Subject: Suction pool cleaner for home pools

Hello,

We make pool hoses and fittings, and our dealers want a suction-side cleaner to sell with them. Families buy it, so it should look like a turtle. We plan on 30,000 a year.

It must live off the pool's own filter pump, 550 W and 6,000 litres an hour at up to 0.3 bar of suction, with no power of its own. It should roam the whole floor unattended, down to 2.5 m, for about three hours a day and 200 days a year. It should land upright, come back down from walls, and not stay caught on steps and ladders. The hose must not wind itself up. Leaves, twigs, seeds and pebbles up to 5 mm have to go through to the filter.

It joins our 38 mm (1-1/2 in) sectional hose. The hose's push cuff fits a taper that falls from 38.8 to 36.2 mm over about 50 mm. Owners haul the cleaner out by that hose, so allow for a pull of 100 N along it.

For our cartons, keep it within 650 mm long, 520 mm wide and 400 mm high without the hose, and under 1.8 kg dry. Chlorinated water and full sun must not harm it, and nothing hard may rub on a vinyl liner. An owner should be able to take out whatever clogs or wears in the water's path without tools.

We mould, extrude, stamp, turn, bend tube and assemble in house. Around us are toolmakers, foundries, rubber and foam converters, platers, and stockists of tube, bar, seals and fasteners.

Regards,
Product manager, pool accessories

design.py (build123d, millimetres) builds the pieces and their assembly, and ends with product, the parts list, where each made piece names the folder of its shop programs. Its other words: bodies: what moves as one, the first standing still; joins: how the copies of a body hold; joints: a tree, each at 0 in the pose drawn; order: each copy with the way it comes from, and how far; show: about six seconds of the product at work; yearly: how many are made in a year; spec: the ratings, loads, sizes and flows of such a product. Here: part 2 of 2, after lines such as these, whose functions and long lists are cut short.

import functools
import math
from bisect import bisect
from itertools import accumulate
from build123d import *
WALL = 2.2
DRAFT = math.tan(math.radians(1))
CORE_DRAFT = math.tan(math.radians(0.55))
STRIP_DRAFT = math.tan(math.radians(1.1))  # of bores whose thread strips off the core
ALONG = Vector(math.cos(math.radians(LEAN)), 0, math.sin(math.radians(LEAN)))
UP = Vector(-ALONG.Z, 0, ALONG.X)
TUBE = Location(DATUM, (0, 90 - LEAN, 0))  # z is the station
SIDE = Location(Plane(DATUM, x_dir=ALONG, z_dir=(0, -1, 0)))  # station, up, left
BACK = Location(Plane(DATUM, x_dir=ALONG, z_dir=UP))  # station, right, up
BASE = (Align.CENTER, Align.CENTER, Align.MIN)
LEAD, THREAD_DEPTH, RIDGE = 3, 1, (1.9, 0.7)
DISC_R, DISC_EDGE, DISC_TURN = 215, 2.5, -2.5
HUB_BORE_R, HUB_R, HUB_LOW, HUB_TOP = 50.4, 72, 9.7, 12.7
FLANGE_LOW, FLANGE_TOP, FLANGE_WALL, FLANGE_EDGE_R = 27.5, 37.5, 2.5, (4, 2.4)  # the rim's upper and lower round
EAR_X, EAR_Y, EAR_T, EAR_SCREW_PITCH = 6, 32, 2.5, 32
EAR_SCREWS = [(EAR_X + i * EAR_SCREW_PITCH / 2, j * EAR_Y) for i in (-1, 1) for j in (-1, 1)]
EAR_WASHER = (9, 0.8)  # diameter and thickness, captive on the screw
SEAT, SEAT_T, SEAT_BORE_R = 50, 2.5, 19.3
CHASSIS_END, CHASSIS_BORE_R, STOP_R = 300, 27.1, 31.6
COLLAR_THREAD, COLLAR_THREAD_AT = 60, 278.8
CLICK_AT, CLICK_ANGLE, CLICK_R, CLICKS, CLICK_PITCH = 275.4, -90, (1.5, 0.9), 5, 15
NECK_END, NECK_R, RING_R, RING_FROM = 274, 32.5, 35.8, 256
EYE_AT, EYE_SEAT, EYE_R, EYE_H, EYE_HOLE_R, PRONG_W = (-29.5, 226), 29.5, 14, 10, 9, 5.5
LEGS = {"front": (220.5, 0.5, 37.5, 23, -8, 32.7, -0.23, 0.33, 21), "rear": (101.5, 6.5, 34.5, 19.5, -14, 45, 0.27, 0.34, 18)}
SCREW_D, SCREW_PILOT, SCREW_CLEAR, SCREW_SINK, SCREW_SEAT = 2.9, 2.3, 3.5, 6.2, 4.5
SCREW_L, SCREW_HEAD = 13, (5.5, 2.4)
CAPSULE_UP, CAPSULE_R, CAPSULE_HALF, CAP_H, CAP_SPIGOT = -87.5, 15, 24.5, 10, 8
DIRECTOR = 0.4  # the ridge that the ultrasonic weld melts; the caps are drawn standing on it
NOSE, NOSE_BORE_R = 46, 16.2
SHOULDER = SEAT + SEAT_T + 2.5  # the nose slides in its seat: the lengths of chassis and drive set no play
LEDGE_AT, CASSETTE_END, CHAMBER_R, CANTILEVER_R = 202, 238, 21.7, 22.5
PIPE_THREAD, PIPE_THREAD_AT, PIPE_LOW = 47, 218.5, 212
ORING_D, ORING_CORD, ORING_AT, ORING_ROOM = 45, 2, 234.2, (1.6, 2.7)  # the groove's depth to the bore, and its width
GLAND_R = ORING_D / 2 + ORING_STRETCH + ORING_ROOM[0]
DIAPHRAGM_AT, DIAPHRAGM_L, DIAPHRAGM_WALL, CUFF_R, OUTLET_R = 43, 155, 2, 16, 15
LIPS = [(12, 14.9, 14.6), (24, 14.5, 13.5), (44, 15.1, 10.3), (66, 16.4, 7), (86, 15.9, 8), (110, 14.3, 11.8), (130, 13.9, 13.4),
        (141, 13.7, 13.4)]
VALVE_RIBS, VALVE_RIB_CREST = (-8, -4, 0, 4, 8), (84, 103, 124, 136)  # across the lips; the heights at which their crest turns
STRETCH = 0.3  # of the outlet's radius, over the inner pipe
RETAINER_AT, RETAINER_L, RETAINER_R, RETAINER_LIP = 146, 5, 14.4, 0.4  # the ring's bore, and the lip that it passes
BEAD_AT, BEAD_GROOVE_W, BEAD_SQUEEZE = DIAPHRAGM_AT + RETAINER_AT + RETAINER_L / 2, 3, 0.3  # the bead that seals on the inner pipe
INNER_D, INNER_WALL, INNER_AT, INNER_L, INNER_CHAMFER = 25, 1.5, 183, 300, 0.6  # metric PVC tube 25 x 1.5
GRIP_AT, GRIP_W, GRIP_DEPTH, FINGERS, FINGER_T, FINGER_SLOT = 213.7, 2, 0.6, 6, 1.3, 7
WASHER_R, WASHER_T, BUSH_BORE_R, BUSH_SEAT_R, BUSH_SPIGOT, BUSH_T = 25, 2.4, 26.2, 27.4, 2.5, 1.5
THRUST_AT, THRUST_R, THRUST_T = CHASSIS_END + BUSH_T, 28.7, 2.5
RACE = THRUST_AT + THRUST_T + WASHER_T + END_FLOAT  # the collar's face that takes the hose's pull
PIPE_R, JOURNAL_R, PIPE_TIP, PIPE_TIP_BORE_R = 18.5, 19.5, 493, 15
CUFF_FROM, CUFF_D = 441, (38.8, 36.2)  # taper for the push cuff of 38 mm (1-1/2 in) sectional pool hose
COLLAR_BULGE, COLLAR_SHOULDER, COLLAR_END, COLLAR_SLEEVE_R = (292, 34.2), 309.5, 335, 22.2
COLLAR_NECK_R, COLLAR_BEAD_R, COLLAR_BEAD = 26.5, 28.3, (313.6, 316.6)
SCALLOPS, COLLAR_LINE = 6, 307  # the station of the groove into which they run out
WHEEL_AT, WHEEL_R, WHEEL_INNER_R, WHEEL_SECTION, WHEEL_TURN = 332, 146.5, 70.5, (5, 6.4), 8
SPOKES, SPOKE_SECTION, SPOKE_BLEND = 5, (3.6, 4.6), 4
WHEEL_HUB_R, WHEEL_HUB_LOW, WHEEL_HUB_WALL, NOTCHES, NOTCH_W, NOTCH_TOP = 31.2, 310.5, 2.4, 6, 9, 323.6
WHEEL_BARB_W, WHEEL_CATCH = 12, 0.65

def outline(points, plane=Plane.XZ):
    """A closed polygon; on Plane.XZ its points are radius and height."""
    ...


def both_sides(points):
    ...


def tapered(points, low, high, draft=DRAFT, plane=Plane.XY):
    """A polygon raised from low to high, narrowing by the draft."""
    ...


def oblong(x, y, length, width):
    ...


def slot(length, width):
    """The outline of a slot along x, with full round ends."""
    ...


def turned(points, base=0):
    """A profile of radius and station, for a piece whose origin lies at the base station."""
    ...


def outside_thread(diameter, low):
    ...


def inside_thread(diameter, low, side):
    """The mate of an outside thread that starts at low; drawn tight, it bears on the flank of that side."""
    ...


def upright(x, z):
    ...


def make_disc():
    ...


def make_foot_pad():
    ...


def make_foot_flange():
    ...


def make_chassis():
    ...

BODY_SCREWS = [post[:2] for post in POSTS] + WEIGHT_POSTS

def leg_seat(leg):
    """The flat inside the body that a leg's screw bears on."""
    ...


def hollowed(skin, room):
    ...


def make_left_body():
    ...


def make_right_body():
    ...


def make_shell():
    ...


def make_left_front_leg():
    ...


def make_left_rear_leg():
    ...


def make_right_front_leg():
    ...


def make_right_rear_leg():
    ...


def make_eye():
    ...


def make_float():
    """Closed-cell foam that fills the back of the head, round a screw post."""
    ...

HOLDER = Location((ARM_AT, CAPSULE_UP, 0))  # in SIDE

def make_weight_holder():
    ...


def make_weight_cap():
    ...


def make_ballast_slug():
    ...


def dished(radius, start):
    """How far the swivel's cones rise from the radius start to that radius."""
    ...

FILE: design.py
def make_thrust_washer():
    """Both its faces are dished, so that it goes on either way up."""
    bore = JOURNAL_R + 0.3
    dish = dished(WASHER_R, bore)
    with BuildPart() as washer:
        revolve(outline([(bore, dish), (WASHER_R, 0), (WASHER_R, WASHER_T), (bore, WASHER_T - dish)]), Axis.Z)
    return washer.part


def make_neck_bush():
    """It lies in the chassis's mouth and carries the drive; the cassette passes through it."""
    spigot, face = BUSH_SEAT_R - 0.15, lambda r: (r, BUSH_T + dished(r, BUSH_BORE_R))
    with BuildPart() as bush:
        revolve(outline([(BUSH_BORE_R, -BUSH_SPIGOT), (spigot - 0.3, -BUSH_SPIGOT), (spigot, 0.5 - BUSH_SPIGOT), (spigot, 0),
                         (THRUST_R + 0.2, 0), face(THRUST_R + 0.2), face(BUSH_BORE_R + 0.3), (BUSH_BORE_R, BUSH_T - 0.3)]), Axis.Z)
    return bush.part


def make_cassette():
    chamber = lambda s: CHAMBER_R - (LEDGE_AT - s) * CORE_DRAFT
    nose, root, floor, gland = SEAT_BORE_R - 0.3, PIPE_THREAD / 2 + 0.32, SHOULDER + 2.4, ORING_AT - ORING_ROOM[1] - 1
    with BuildPart() as cassette:
        revolve(turned([(NOSE_BORE_R, NOSE), (nose - 0.7, NOSE), (nose - 0.1, NOSE + 1), (nose, SHOULDER),
                        (chamber(SHOULDER) + WALL, SHOULDER), (chamber(LEDGE_AT - 5) + WALL, LEDGE_AT - 5), (GLAND_R + 1.1, LEDGE_AT - 1),
                        (GLAND_R + 1.5, CASSETTE_END), (GLAND_R + 0.5, CASSETTE_END), (GLAND_R + 0.03, CASSETTE_END - 1.2),
                        (GLAND_R - 0.03, gland), (root, gland - 0.5), (root - (gland - LEDGE_AT) * STRIP_DRAFT, LEDGE_AT),
                        (CHAMBER_R, LEDGE_AT), (chamber(floor), floor), (NOSE_BORE_R + 0.2, floor)], NOSE), Axis.Z)
        add(inside_thread(PIPE_THREAD, PIPE_THREAD_AT + LEAD - NOSE, 1))
    return cassette.part


def lips(inset):
    """The diaphragm's tube, pinched flat at its waist."""
    return Solid.make_loft([Pos(Z=z) * slot(2 * (a - inset), 2 * (b - inset)) for z, a, b in LIPS])


def diaphragm_forms():
    """Outside and inside of the diaphragm; it lies flat along x."""
    (low, inlet, _), (high, _, _) = LIPS[0], LIPS[-1]
    flange, band, lip, past = NOSE - DIAPHRAGM_AT, RETAINER_R - STRETCH, RETAINER_R + RETAINER_LIP, RETAINER_AT + RETAINER_L
    seal = [p for z in (5, 8, 11) for p in ((CUFF_R, z - 1), (CUFF_R + 0.9, z), (CUFF_R, z + 1))]
    with BuildPart() as skin:
        add(lips(0))
        revolve(outline([(0, 0), (SEAT_BORE_R - 2, 0), (SEAT_BORE_R - 0.4, 1.5), (SEAT_BORE_R - 0.4, flange), (CUFF_R, flange), *seal,
                         (CUFF_R, low + 3), (0, low + 3)]), Axis.Z)
        revolve(outline([(0, high - 4), (OUTLET_R - 0.4, high - 4), (OUTLET_R, high), (OUTLET_R + 0.4, RETAINER_AT), (band, RETAINER_AT),
                         (band, past), (lip, past), (lip, past + 0.8), (band, DIAPHRAGM_L), (0, DIAPHRAGM_L)]), Axis.Z)
        # ribs that keep the outlet end from collapsing
        for x in VALVE_RIBS:
            crest = math.sqrt(OUTLET_R ** 2 - x ** 2) - 0.2
            extrude(outline(both_sides(list(zip(VALVE_RIB_CREST, (4, crest, crest, crest - 3.5)))),
                            Plane((x - 0.9, 0, 0), x_dir=(0, 0, 1), z_dir=(1, 0, 0))), 1.8, dir=(1, 0, 0))
    with BuildPart() as room:
        add(lips(DIAPHRAGM_WALL))
        mouth, pipe, stop, bead = inlet - DIAPHRAGM_WALL, INNER_D / 2, INNER_AT - DIAPHRAGM_AT, BEAD_AT - DIAPHRAGM_AT
        revolve(outline([(0, -5), (mouth + 1.7, -5), (mouth + 1.7, 0), (mouth + 0.5, 2), (mouth + 0.15, low + 0.5),
                         (0, low + 0.5)]), Axis.Z)
        # the outlet's socket: the ring only backs its narrow bead, which locks and seals in the inner pipe's groove
        bore = pipe - STRETCH
        crest = bore - GRIP_DEPTH - BEAD_SQUEEZE
        revolve(outline([(0, stop), (bore, stop), (bore, bead - 1), (crest, bead - 0.4), (crest, bead + 0.4), (bore, bead + 1),
                         (bore, past - 1), (pipe - 0.04, past), (pipe - 0.04, DIAPHRAGM_L - 1), (pipe + 0.4, DIAPHRAGM_L),
                         (pipe + 0.4, DIAPHRAGM_L + 5), (0, DIAPHRAGM_L + 5)]), Axis.Z)
    return skin.part, room.part


def make_diaphragm():
    return hollowed(*diaphragm_forms())


def make_retaining_ring():
    """It slides on last, either way up, over the diaphragm's lip, and keeps the bead in the pipe's groove."""
    half = RETAINER_L / 2
    with BuildPart() as ring:
        revolve(outline(both_sides([(RETAINER_R, 0), (RETAINER_R + 0.03, half - 0.5), (RETAINER_R + 0.1, half), (CUFF_R, half),
                                    (CUFF_R + 0.05, 0)]), Plane.XZ.shift_origin((0, 0, half))), Axis.Z)
    return ring.part


def make_inner_pipe():
    with BuildPart() as pipe:
        with BuildSketch():
            Circle(INNER_D / 2)
            Circle(INNER_D / 2 - INNER_WALL, mode=Mode.SUBTRACT)
        extrude(amount=INNER_L)
        chamfer(pipe.edges().filter_by(GeomType.CIRCLE).group_by(Axis.Z)[0].sort_by(SortBy.RADIUS)[-1], INNER_CHAMFER)
        for station, width in ((BEAD_AT, BEAD_GROOVE_W), (GRIP_AT, GRIP_W)):
            revolve(turned(oblong(INNER_D / 2, station, 2 * GRIP_DEPTH, width), INNER_AT), Axis.Z, mode=Mode.SUBTRACT)
    return pipe.part


def grip_cone(station):
    """The cone on which the outer pipe squeezes the cantilever ring."""
    return CANTILEVER_R - 1.3 - 0.54 * (station - PIPE_LOW)


def make_cantilever_ring():
    """A collet: the cone locks its teeth in the inner pipe's groove; with the cone off, their ramps let the pipe be pushed out."""
    rim, root, knee = CANTILEVER_R, LEDGE_AT + 2.8, PIPE_LOW + 0.3
    back, ramp = grip_cone(knee), math.tan(math.radians(55))
    tooth = [(INNER_D / 2 + r, GRIP_AT + side * (GRIP_W / 2 + r * ramp)) for r, side in ((0.2, 1), (-0.5, 1), (-0.5, -1), (0.2, -1))]
    top, under = tooth[0][1], tooth[-1][1]
    with BuildPart() as ring:
        revolve(turned([(back - FINGER_T + 0.5, LEDGE_AT), (rim, LEDGE_AT), (rim - 0.05, root), (back + 0.4, root), (back, knee),
                        (grip_cone(top), top), *tooth, (back - FINGER_T - 1, under), (back - FINGER_T, under - 1)], LEDGE_AT), Axis.Z)
        for k in range(FINGERS):  # the slots also lead the suction to the chamber
            add(Rot(Z=k * 360 / FINGERS) * tapered(oblong(18, 0, 20, FINGER_SLOT), root - LEDGE_AT, 20, -DRAFT), mode=Mode.SUBTRACT)
    return ring.part


def make_outer_pipe():
    lugs_from, shank = INNER_AT + INNER_L - 24, CASSETTE_END + 6
    bore = lambda s: PIPE_TIP_BORE_R + (PIPE_TIP - s) * CORE_DRAFT
    root, land, floor = PIPE_THREAD / 2 - THREAD_DEPTH - 0.05, GLAND_R - 0.2, GLAND_R - ORING_ROOM[0]
    low, high = ORING_AT - ORING_ROOM[1] / 2, ORING_AT + ORING_ROOM[1] / 2
    under, over = lambda r: (r, THRUST_AT + dished(r, BUSH_BORE_R)), lambda r: (r, THRUST_AT + THRUST_T - dished(r, WASHER_R))
    with BuildPart() as pipe:
        revolve(turned([(grip_cone(PIPE_LOW), PIPE_LOW), (root - 0.4, PIPE_LOW), (root, PIPE_LOW + 0.6), (root, low - 2.4),
                        # groove of the O-ring, and the swivel's flange
                        (land, low - 1.2), (land, low - 0.15), (floor, low), (floor, high), (land, high + 0.15), (land, high + 1.5),
                        (JOURNAL_R + 0.3, shank), (JOURNAL_R, THRUST_AT - 2), under(JOURNAL_R + 1.2), under(THRUST_R), over(THRUST_R),
                        over(JOURNAL_R), (JOURNAL_R, COLLAR_END), (PIPE_R, COLLAR_END + 3), (PIPE_R, CUFF_FROM - 1.5),
                        (CUFF_D[0] / 2, CUFF_FROM), (CUFF_D[1] / 2, PIPE_TIP - 1.2), (CUFF_D[1] / 2 - 0.9, PIPE_TIP),
                        (PIPE_TIP_BORE_R, PIPE_TIP), (bore(shank), shank), (grip_cone(PIPE_LOW + 2) - 0.4, high),
                        (grip_cone(PIPE_LOW + 2), PIPE_LOW + 2)], PIPE_LOW), Axis.Z)
        add(outside_thread(PIPE_THREAD, PIPE_THREAD_AT - PIPE_LOW))
        # three lugs centre the inner pipe and keep the ring gap open; they run out to the tip, so that the core draws
        lug = INNER_D / 2 + 0.15
        section = turned([(bore(lugs_from) + 0.5, lugs_from + 1), (lug + 0.25, lugs_from + 12), (lug, PIPE_TIP),
                          (PIPE_TIP_BORE_R + 0.5, PIPE_TIP)], PIPE_LOW)
        blade = (Pos(Y=-1.5) * Solid.extrude(section, (0, 3, 0))
                 & tapered(oblong(lug, 0, 20, 2), PIPE_TIP - PIPE_LOW, lugs_from - PIPE_LOW, CORE_DRAFT))
        add([Rot(Z=a) * blade for a in (60, 180, 300)])
    return pipe.part


# ================================================================ collar and deflector
def make_collar():
    (belly, bulge), (bead_low, bead_top), thread = COLLAR_BULGE, COLLAR_BEAD, COLLAR_THREAD / 2
    bore, mouth, rim = JOURNAL_R + 0.3, thread + 0.32, WHEEL_HUB_R - 0.2
    at = lambda r, s: (r, s - NECK_END)
    with BuildPart() as collar:
        with BuildSketch(Plane.XZ):
            with BuildLine():
                ThreePointArc(at(NECK_R - 0.3, NECK_END), at(bulge - 0.7, belly - 9), at(bulge, belly))
                ThreePointArc(at(bulge, belly), at(bulge - 0.9, belly + 8), at(rim + 0.5, COLLAR_LINE - 0.7))
                Polyline(*(at(*p) for p in [(rim + 0.5, COLLAR_LINE - 0.7), (rim - 0.6, COLLAR_LINE - 0.2), (rim - 0.6, COLLAR_LINE + 0.3),
                                            (rim, COLLAR_LINE + 0.7), (rim - 0.1, COLLAR_SHOULDER - 0.4),
                                            (COLLAR_NECK_R, COLLAR_SHOULDER), (COLLAR_NECK_R, bead_low), (COLLAR_BEAD_R - 0.3, bead_low),
                                            (COLLAR_BEAD_R, bead_low + 0.5), (COLLAR_BEAD_R, bead_low + 1.3),
                                            (COLLAR_NECK_R + 0.3, bead_top),
                                            # sleeve, race and thread
                                            (COLLAR_NECK_R - 2, bead_top), (COLLAR_NECK_R - 2.3, COLLAR_SHOULDER),
                                            (COLLAR_SLEEVE_R, COLLAR_SHOULDER), (COLLAR_SLEEVE_R - 0.25, COLLAR_END - 0.5),
                                            (COLLAR_SLEEVE_R - 0.7, COLLAR_END), (bore, COLLAR_END), (bore + 0.3, RACE),
                                            (bore + 0.8, RACE - dished(WASHER_R, bore + 0.8)),
                                            (THRUST_R - 1.5, RACE + dished(THRUST_R - 1.5, WASHER_R)), (THRUST_R + 0.7, RACE - 2.6),
                                            (mouth - (belly - NECK_END) * STRIP_DRAFT, belly), (mouth, NECK_END + 0.4),
                                            (mouth + 0.4, NECK_END), (NECK_R - 0.3, NECK_END)]))
            make_face()
        revolve(axis=Axis.Z)
        add(inside_thread(COLLAR_THREAD, COLLAR_THREAD_AT - NECK_END, -1))
        turns = [(k - (CLICKS - 1) / 2) * CLICK_PITCH for k in range(CLICKS)]
        with Locations([Rot(Z=CLICK_ANGLE + a) * Pos(mouth, 0, CLICK_AT - NECK_END + LEAD * a / 360) for a in turns]):
            Sphere(CLICK_R[1])
        # finger scallops, which run out toward the wheel
        thumb = Pos(bulge + 6.6, 0, belly + 8 - NECK_END) * Rot(Y=-7) * (Solid.make_sphere(9, angle2=0) + Solid.make_cylinder(9, 8.2))
        add([Rot(Z=24 + k * 360 / SCALLOPS) * thumb for k in range(SCALLOPS)], mode=Mode.SUBTRACT)
    return collar.part


def at_fingers(solid):
    """A copy at the middle of each finger of the wheel's hub."""
    return [Rot(Z=WHEEL_TURN + (k + 0.5) * 360 / NOTCHES) * solid for k in range(NOTCHES)]


def barb_windows():
    """A window through the hub over each barb, so that the mould forms its catch without an undercut."""
    inner, lip, catch = COLLAR_BEAD_R + 0.25, COLLAR_BEAD_R - WHEEL_CATCH, COLLAR_BEAD[0] - 0.3
    ring = Solid.revolve(turned([(lip - 1.2, catch), (lip, catch), (inner + 0.05, catch + 0.5), (inner + 0.28, WHEEL_AT + 4),
                                 (lip - 2.5, WHEEL_AT + 4)], WHEEL_AT), 360, Axis.Z)
    return at_fingers(Rot(Z=180) * ring & tapered(oblong(lip, 0, 12, WHEEL_BARB_W + 0.4), catch - WHEEL_AT - 1, 5, -0.055))


def spoke():
    """One spoke along x, blended into the hub and both rings."""
    (wide, deep), half = SPOKE_SECTION, WHEEL_SECTION[0] / 2
    flare = lambda face, way: [(face + way * SPOKE_BLEND * (1 - math.sin(math.radians(a))), SPOKE_BLEND * (1 - math.cos(math.radians(a))))
                               for a in (0, 25, 50, 75)]
    rows = [(WHEEL_HUB_R - 1.5, SPOKE_BLEND), *flare(WHEEL_HUB_R - 0.3, 1)[::-1], *flare(WHEEL_INNER_R - half + 0.5, -1),
            *flare(WHEEL_INNER_R + half - 0.5, 1)[::-1], *flare(WHEEL_R - half + 0.5, -1), (WHEEL_R - 0.5, SPOKE_BLEND)]
    return Solid.make_loft([Wire.make_ellipse(wide / 2 + more, deep / 2, Plane.YZ.offset(r)) for r, more in rows], ruled=True)


def make_deflector():
    inner, lip, catch = COLLAR_BEAD_R + 0.25, COLLAR_BEAD_R - WHEEL_CATCH, COLLAR_BEAD[0] - 0.3
    bore, top = COLLAR_SLEEVE_R + 0.1, WHEEL_AT + WHEEL_SECTION[1] / 2
    with BuildPart() as wheel:
        revolve(turned([(inner, WHEEL_HUB_LOW), (WHEEL_HUB_R - 0.6, WHEEL_HUB_LOW), (WHEEL_HUB_R - 0.2, WHEEL_HUB_LOW + 0.6),
                        (WHEEL_HUB_R + 0.05, WHEEL_AT), (WHEEL_HUB_R - 0.6, WHEEL_AT + 2.6), (bore + WHEEL_HUB_WALL, WHEEL_AT + 2.6),
                        (bore + WHEEL_HUB_WALL - 0.3, top), (bore, top), (bore + 0.05, WHEEL_AT + 0.5), (bore + 0.5, WHEEL_AT),
                        (inner - 0.2, WHEEL_AT)], WHEEL_AT), Axis.Z)
        for k in range(NOTCHES):
            add(Rot(Z=WHEEL_TURN + k * 360 / NOTCHES) * tapered(oblong(WHEEL_HUB_R, 0, 16, NOTCH_W + 0.4), WHEEL_HUB_LOW - WHEEL_AT - 1,
                                                                NOTCH_TOP - WHEEL_AT), mode=Mode.SUBTRACT)
        # a barb on each finger
        barbs = Solid.revolve(turned([(inner + 0.2, WHEEL_HUB_LOW + 0.1), (inner + 0.2, catch + 1), (lip, catch + 1), (lip, catch - 1.2)],
                                     WHEEL_AT), 360, Axis.Z)
        add(at_fingers(Rot(Z=180) * barbs & tapered(oblong(lip, 0, 12, WHEEL_BARB_W), catch + 2 - WHEEL_AT, WHEEL_HUB_LOW - WHEEL_AT)))
        add(barb_windows(), mode=Mode.SUBTRACT)
        with BuildSketch(Plane.XZ):
            with Locations((WHEEL_R, 0), (WHEEL_INNER_R, 0)):
                Ellipse(WHEEL_SECTION[0] / 2, WHEEL_SECTION[1] / 2)
        rings = revolve(axis=Axis.Z, mode=Mode.PRIVATE)
        add(Rot(Z=180 / SPOKES) * rings)
        with PolarLocations(0, SPOKES):
            add(spoke())
    return wheel.part


# ================================================================ bought parts
def make_screw():
    across, high = SCREW_HEAD
    with BuildPart() as screw:
        revolve(outline([(0, -SCREW_L), (0.3, -SCREW_L), (SCREW_D / 2, 2.3 - SCREW_L), (SCREW_D / 2, 0), (across / 2, 0), (across / 2, 1.4),
                         (1.8, high), (0, high)]), Axis.Z)
    return screw.part


def make_foot_screw():
    across, thick = EAR_WASHER
    with BuildPart() as screw:
        with Locations(Pos(Z=thick)):
            add(make_screw())
        Cylinder(across / 2, thick, align=BASE)
    return screw.part


def make_o_ring():
    with BuildPart() as ring:
        Torus((ORING_D + ORING_CORD) / 2, ORING_CORD / 2)
    return ring.part


def at_station(station):
    return TUBE * Pos(Z=station)


if __name__ == "__main__":
    eye, cap, screw, foot_screw = make_eye(), make_weight_cap(), make_screw(), make_foot_screw()
    over = Rot(X=180)
    assembly = Compound(children=[
        Location() * make_foot_flange(),  # Foot flange-1
        TUBE * make_chassis(),  # Chassis-1
        SIDE * make_left_body(),  # Left body-1
        SIDE * make_right_body(),  # Right body-1
        BACK * make_shell(),  # Shell-1
        SIDE * make_left_front_leg(),  # Left front leg-1
        SIDE * make_left_rear_leg(),  # Left rear leg-1
        SIDE * make_right_front_leg(),  # Right front leg-1
        SIDE * make_right_rear_leg(),  # Right rear leg-1
        SIDE * Pos(*upright(*EYE_AT), EYE_SEAT) * eye,  # Eye-1
        SIDE * Pos(*upright(*EYE_AT), -EYE_SEAT) * over * eye,  # Eye-2
        SIDE * make_float(),  # Float-1
        SIDE * HOLDER * make_weight_holder(),  # Weight holder-1
        SIDE * HOLDER * Rot(Y=90) * Pos(Z=CAPSULE_HALF + DIRECTOR) * cap,  # Weight cap-1
        SIDE * HOLDER * Rot(Y=-90) * Pos(Z=CAPSULE_HALF + DIRECTOR) * cap,  # Weight cap-2
        SIDE * HOLDER * Rot(Y=90) * make_ballast_slug(),  # Ballast slug-1
        *[SIDE * Pos(x, y, -SCREW_SEAT) * over * screw for x, y in BODY_SCREWS],  # Screw
        *[SIDE * Pos(*LEGS[leg][:2], leg_seat(leg)) * over * screw for leg in LEGS],  # Screw
        *[SIDE * Pos(*LEGS[leg][:2], -leg_seat(leg)) * screw for leg in LEGS],  # Screw
        *[Pos(x, y, FLANGE_TOP + EAR_T) * foot_screw for x, y in EAR_SCREWS],  # Foot screw
        Location() * make_foot_pad(),  # Foot pad-1
        Rot(Z=DISC_TURN) * make_disc(),  # Disc-1
        at_station(CHASSIS_END) * make_neck_bush(),  # Neck bush-1
        at_station(NOSE) * make_cassette(),  # Cassette-1
        at_station(DIAPHRAGM_AT) * Rot(Z=90) * make_diaphragm(),  # Diaphragm-1
        at_station(DIAPHRAGM_AT + RETAINER_AT) * make_retaining_ring(),  # Retaining ring-1
        at_station(INNER_AT) * make_inner_pipe(),  # Inner pipe-1
        at_station(LEDGE_AT) * make_cantilever_ring(),  # Cantilever ring-1
        at_station(ORING_AT) * make_o_ring(),  # O-ring-1
        at_station(PIPE_LOW) * make_outer_pipe(),  # Outer pipe-1
        at_station(THRUST_AT + THRUST_T) * make_thrust_washer(),  # Thrust washer-1
        at_station(NECK_END) * make_collar(),  # Collar-1
        at_station(WHEEL_AT) * Rot(Z=180 - WHEEL_TURN) * make_deflector(),  # Deflector-1
    ])


# ================================================================ product
def made(name, material, finish, **more):
    return {name: {"folder": name.lower().replace(" ", "_"), "material": material, "finish": finish, **more}}


def copies(name, first, last):
    return [f"{name}-{k}" for k in range(first, last + 1)]


def on_axis(station):
    return list(at_station(station).position)


def screwed_on(copy, travel):
    """A step of the order: down the tube's axis, turning for the last five leads."""
    return {"put": [copy], "path": [list(ALONG * 5 * LEAD), list(ALONG * travel)], "lead": LEAD, "at": on_axis(0)}


GREY, BLACK, DARK, WHITE = "#8c99a3 plastic", "#14171b plastic", "#545d66 plastic", "white plastic"
LEFT, RIGHT, OUT, IN = [0, -1, 0], [0, 1, 0], list(ALONG), list(-ALONG)
LEG_SCREW = len(BODY_SCREWS) + 1

product = {
    "name": "Turtle suction pool cleaner",
    "yearly": 30000,
    # Grades: PP and HDPE are UV-stabilised, the foam is closed-cell EVA, and TPU is a polyether grade of 85 Shore A for the foot pad,
    # 80 for the disc and 60 for the diaphragm
    "pieces": {
        **made("Foot flange", "ASA", GREY),
        **made("Chassis", "ASA", GREY),
        **made("Left body", "ASA", GREY),
        **made("Right body", "ASA", GREY),
        **made("Shell", "ASA", BLACK),
        **made("Left front leg", "ASA", BLACK),
        **made("Left rear leg", "ASA", BLACK),
        **made("Right front leg", "ASA", BLACK),
        **made("Right rear leg", "ASA", BLACK),
        **made("Eye", "ASA", BLACK),
        **made("Float", "foam", "white foam"),
        **made("Weight holder", "ASA", DARK),
        **made("Weight cap", "ASA", DARK),
        **made("Ballast slug", "mild steel S235", "zinc steel"),
        **made("Foot pad", "TPU", DARK),
        **made("Disc", "TPU", "#bccad1 plastic"),
        **made("Neck bush", "acetal (POM)", WHITE),
        **made("Thrust washer", "acetal (POM)", WHITE),
        **made("Cassette", "PP", DARK),
        **made("Diaphragm", "TPU", "#e6dfc8 plastic", tube=2 * CUFF_R),
        **made("Retaining ring", "PP", WHITE),
        **made("Inner pipe", "PVC", GREY),
        **made("Cantilever ring", "acetal (POM)", WHITE),
        **made("Outer pipe", "ASA", GREY),
        **made("Collar", "PP", GREY),
        **made("Deflector", "HDPE", "#9ca9b5 plastic"),
        "Screw": {"bought": f"TAPPING {SCREW_D}x{SCREW_L}", "material": "stainless steel 316", "finish": "stainless steel"},
        "O-ring": {"bought": f"ORING {ORING_D}x{ORING_CORD}", "material": "rubber EPDM"},
        "Foot screw": {"bought": f"tapping screw ISO 10510 ST{SCREW_D}x{SCREW_L} with captive washer {EAR_WASHER[0]} mm",
                       "material": "stainless steel 316", "finish": "stainless steel", "grams": 1.4,
                       "threads": [{"male": True, "d": SCREW_D, "pitch": -1.1, "from": [0, 0, 0], "to": [0, 0, EAR_WASHER[1] - SCREW_L]}]},
    },

    # The neck bush and the thrust washer are free to turn with either side
    "bodies": {
        "body": ["Foot flange-1", "Chassis-1"],
        "disc": ["Disc-1"],
        "drive": ["Cassette-1", "Diaphragm-1", "Retaining ring-1", "Inner pipe-1", "Cantilever ring-1", "O-ring-1", "Outer pipe-1",
                  "Thrust washer-1"],
        "wheel": ["Deflector-1"],
    },
    "joins": [
        ["Deflector-1", "Collar-1", "snap"],  # its fingers pass the bead, then run free behind it
        ["Collar-1", "Chassis-1", "snap"],  # the thread holds it, and only the pips that lock it snap
        ["Float-1", "Right body-1", "glue"],  # a dab, until the halves shut it in
        ["Shell-1", "Left body-1", "snap"], ["Shell-1", "Right body-1", "snap"],
        ["Eye-1", "Left body-1", "snap"], ["Eye-2", "Right body-1", "snap"],
        ["Weight cap-1", "Weight holder-1", "weld"], ["Weight cap-2", "Weight holder-1", "weld"],  # ultrasonic
        ["Foot pad-1", "Foot flange-1", "snap"],
        ["Diaphragm-1", "Cassette-1", "press"], ["Inner pipe-1", "Diaphragm-1", "press"], ["Retaining ring-1", "Diaphragm-1", "snap"],
        ["Cantilever ring-1", "Inner pipe-1", "snap"],  # a detent, until the outer pipe's cone clamps it
    ],
    "joints": [
        {"name": "disc", "type": "hinge", "on": "body", "moves": "disc", "at": [0, 0, HUB_LOW], "axis": [0, 0, 1]},
        {"name": "swivel", "type": "hinge", "on": "body", "moves": "drive", "at": on_axis(RACE), "axis": OUT},
        {"name": "deflector", "type": "hinge", "on": "body", "moves": "wheel", "at": on_axis(WHEEL_AT), "axis": OUT},
    ],
    "order": [
        {"group": "weight", "steps": [{"put": ["Weight holder-1"]}, {"put": ["Weight cap-2"], "from": IN, "travel": 15},
                                      {"put": ["Ballast slug-1"], "from": OUT, "travel": 55},
                                      {"put": ["Weight cap-1"], "from": OUT, "travel": 15}]},
        {"group": "left half", "steps": [{"put": ["Left body-1"]},
                                         {"put": ["Left front leg-1", "Left rear leg-1", "Eye-1"], "from": LEFT, "travel": 45},
                                         {"put": copies("Screw", LEG_SCREW, LEG_SCREW + 1), "from": RIGHT, "travel": 60}]},
        {"group": "right half", "steps": [{"put": ["Right body-1"]},
                                          {"put": ["Right front leg-1", "Right rear leg-1", "Eye-2"], "from": RIGHT, "travel": 45},
                                          {"put": copies("Screw", LEG_SCREW + 2, LEG_SCREW + 3), "from": LEFT, "travel": 60},
                                          {"put": ["Float-1"], "from": LEFT, "travel": 40}]},
        {"group": "valve", "steps": [{"put": ["Diaphragm-1"]}, {"put": ["Inner pipe-1"], "from": OUT, "travel": 25},
                                     {"put": ["Retaining ring-1"], "from": OUT, "travel": 300}]},
        {"group": "pipe", "steps": [{"put": ["Outer pipe-1"]}, {"put": ["O-ring-1"], "from": IN, "travel": 30}]},
        {"group": "drive", "steps": [{"put": ["Cassette-1"]}, {"put": ["@valve"], "from": IN, "travel": 445},
                                     {"put": ["Cantilever ring-1"], "from": OUT, "travel": 285}, screwed_on("@pipe", 265),
                                     {"put": ["Thrust washer-1"], "from": OUT, "travel": 200}]},
        {"group": "foot", "steps": [{"put": ["Foot pad-1"]}, {"put": ["Disc-1"], "from": [0, 0, -1], "travel": 20}]},
        {"put": ["Foot flange-1"]},
        {"put": ["Chassis-1"], "from": OUT, "travel": 70},
        {"put": copies("Foot screw", 1, len(EAR_SCREWS)), "from": [0, 0, 1], "travel": 60},
        {"put": ["@left half"], "from": LEFT, "travel": 80},
        {"put": ["@weight"], "from": RIGHT, "travel": 40},
        {"put": ["@right half"], "from": RIGHT, "travel": 80},
        {"put": copies("Screw", 1, len(BODY_SCREWS)), "from": RIGHT, "travel": 70},
        {"put": ["Shell-1"], "path": [list(UP * 7 - ALONG * 4), [-26, 0, -6], [0, -140, 0]]},
        {"put": ["Neck bush-1"], "from": OUT, "travel": 15},
        {"put": ["@drive"], "from": OUT, "travel": 270},
        screwed_on("Collar-1", 210),
        {"put": ["Deflector-1"], "from": OUT, "travel": 190},
        {"put": ["@foot"], "from": [0, 0, -1], "travel": 30},
    ],
    "show": [{"move": {"disc": 22 * k, "swivel": 36 * k, "deflector": 60 * min(k, 12 - k)}, "seconds": 0.6} for k in range(1, 11)],
    # Supply: the pool's pump, 550 W and 6,000 L/h, through the hose. There is no motor, cable or board.
    "spec": {
        "grams": 1550,
        "depth_m": 2.5,
        "loads": [{"on": "Outer pipe-1", "newtons": 100, "way": OUT, "at": on_axis(CUFF_FROM)}],  # hauled out by its hose
        # The 0.3 bar is suction, and the bore is that of the open diaphragm, which is drawn pinched, at rest
        "flows": [{"of": "water", "bar": 0.3, "in": on_axis(DIAPHRAGM_AT + 3), "out": on_axis(PIPE_TIP - 3), "bore": 22}],
    },
}
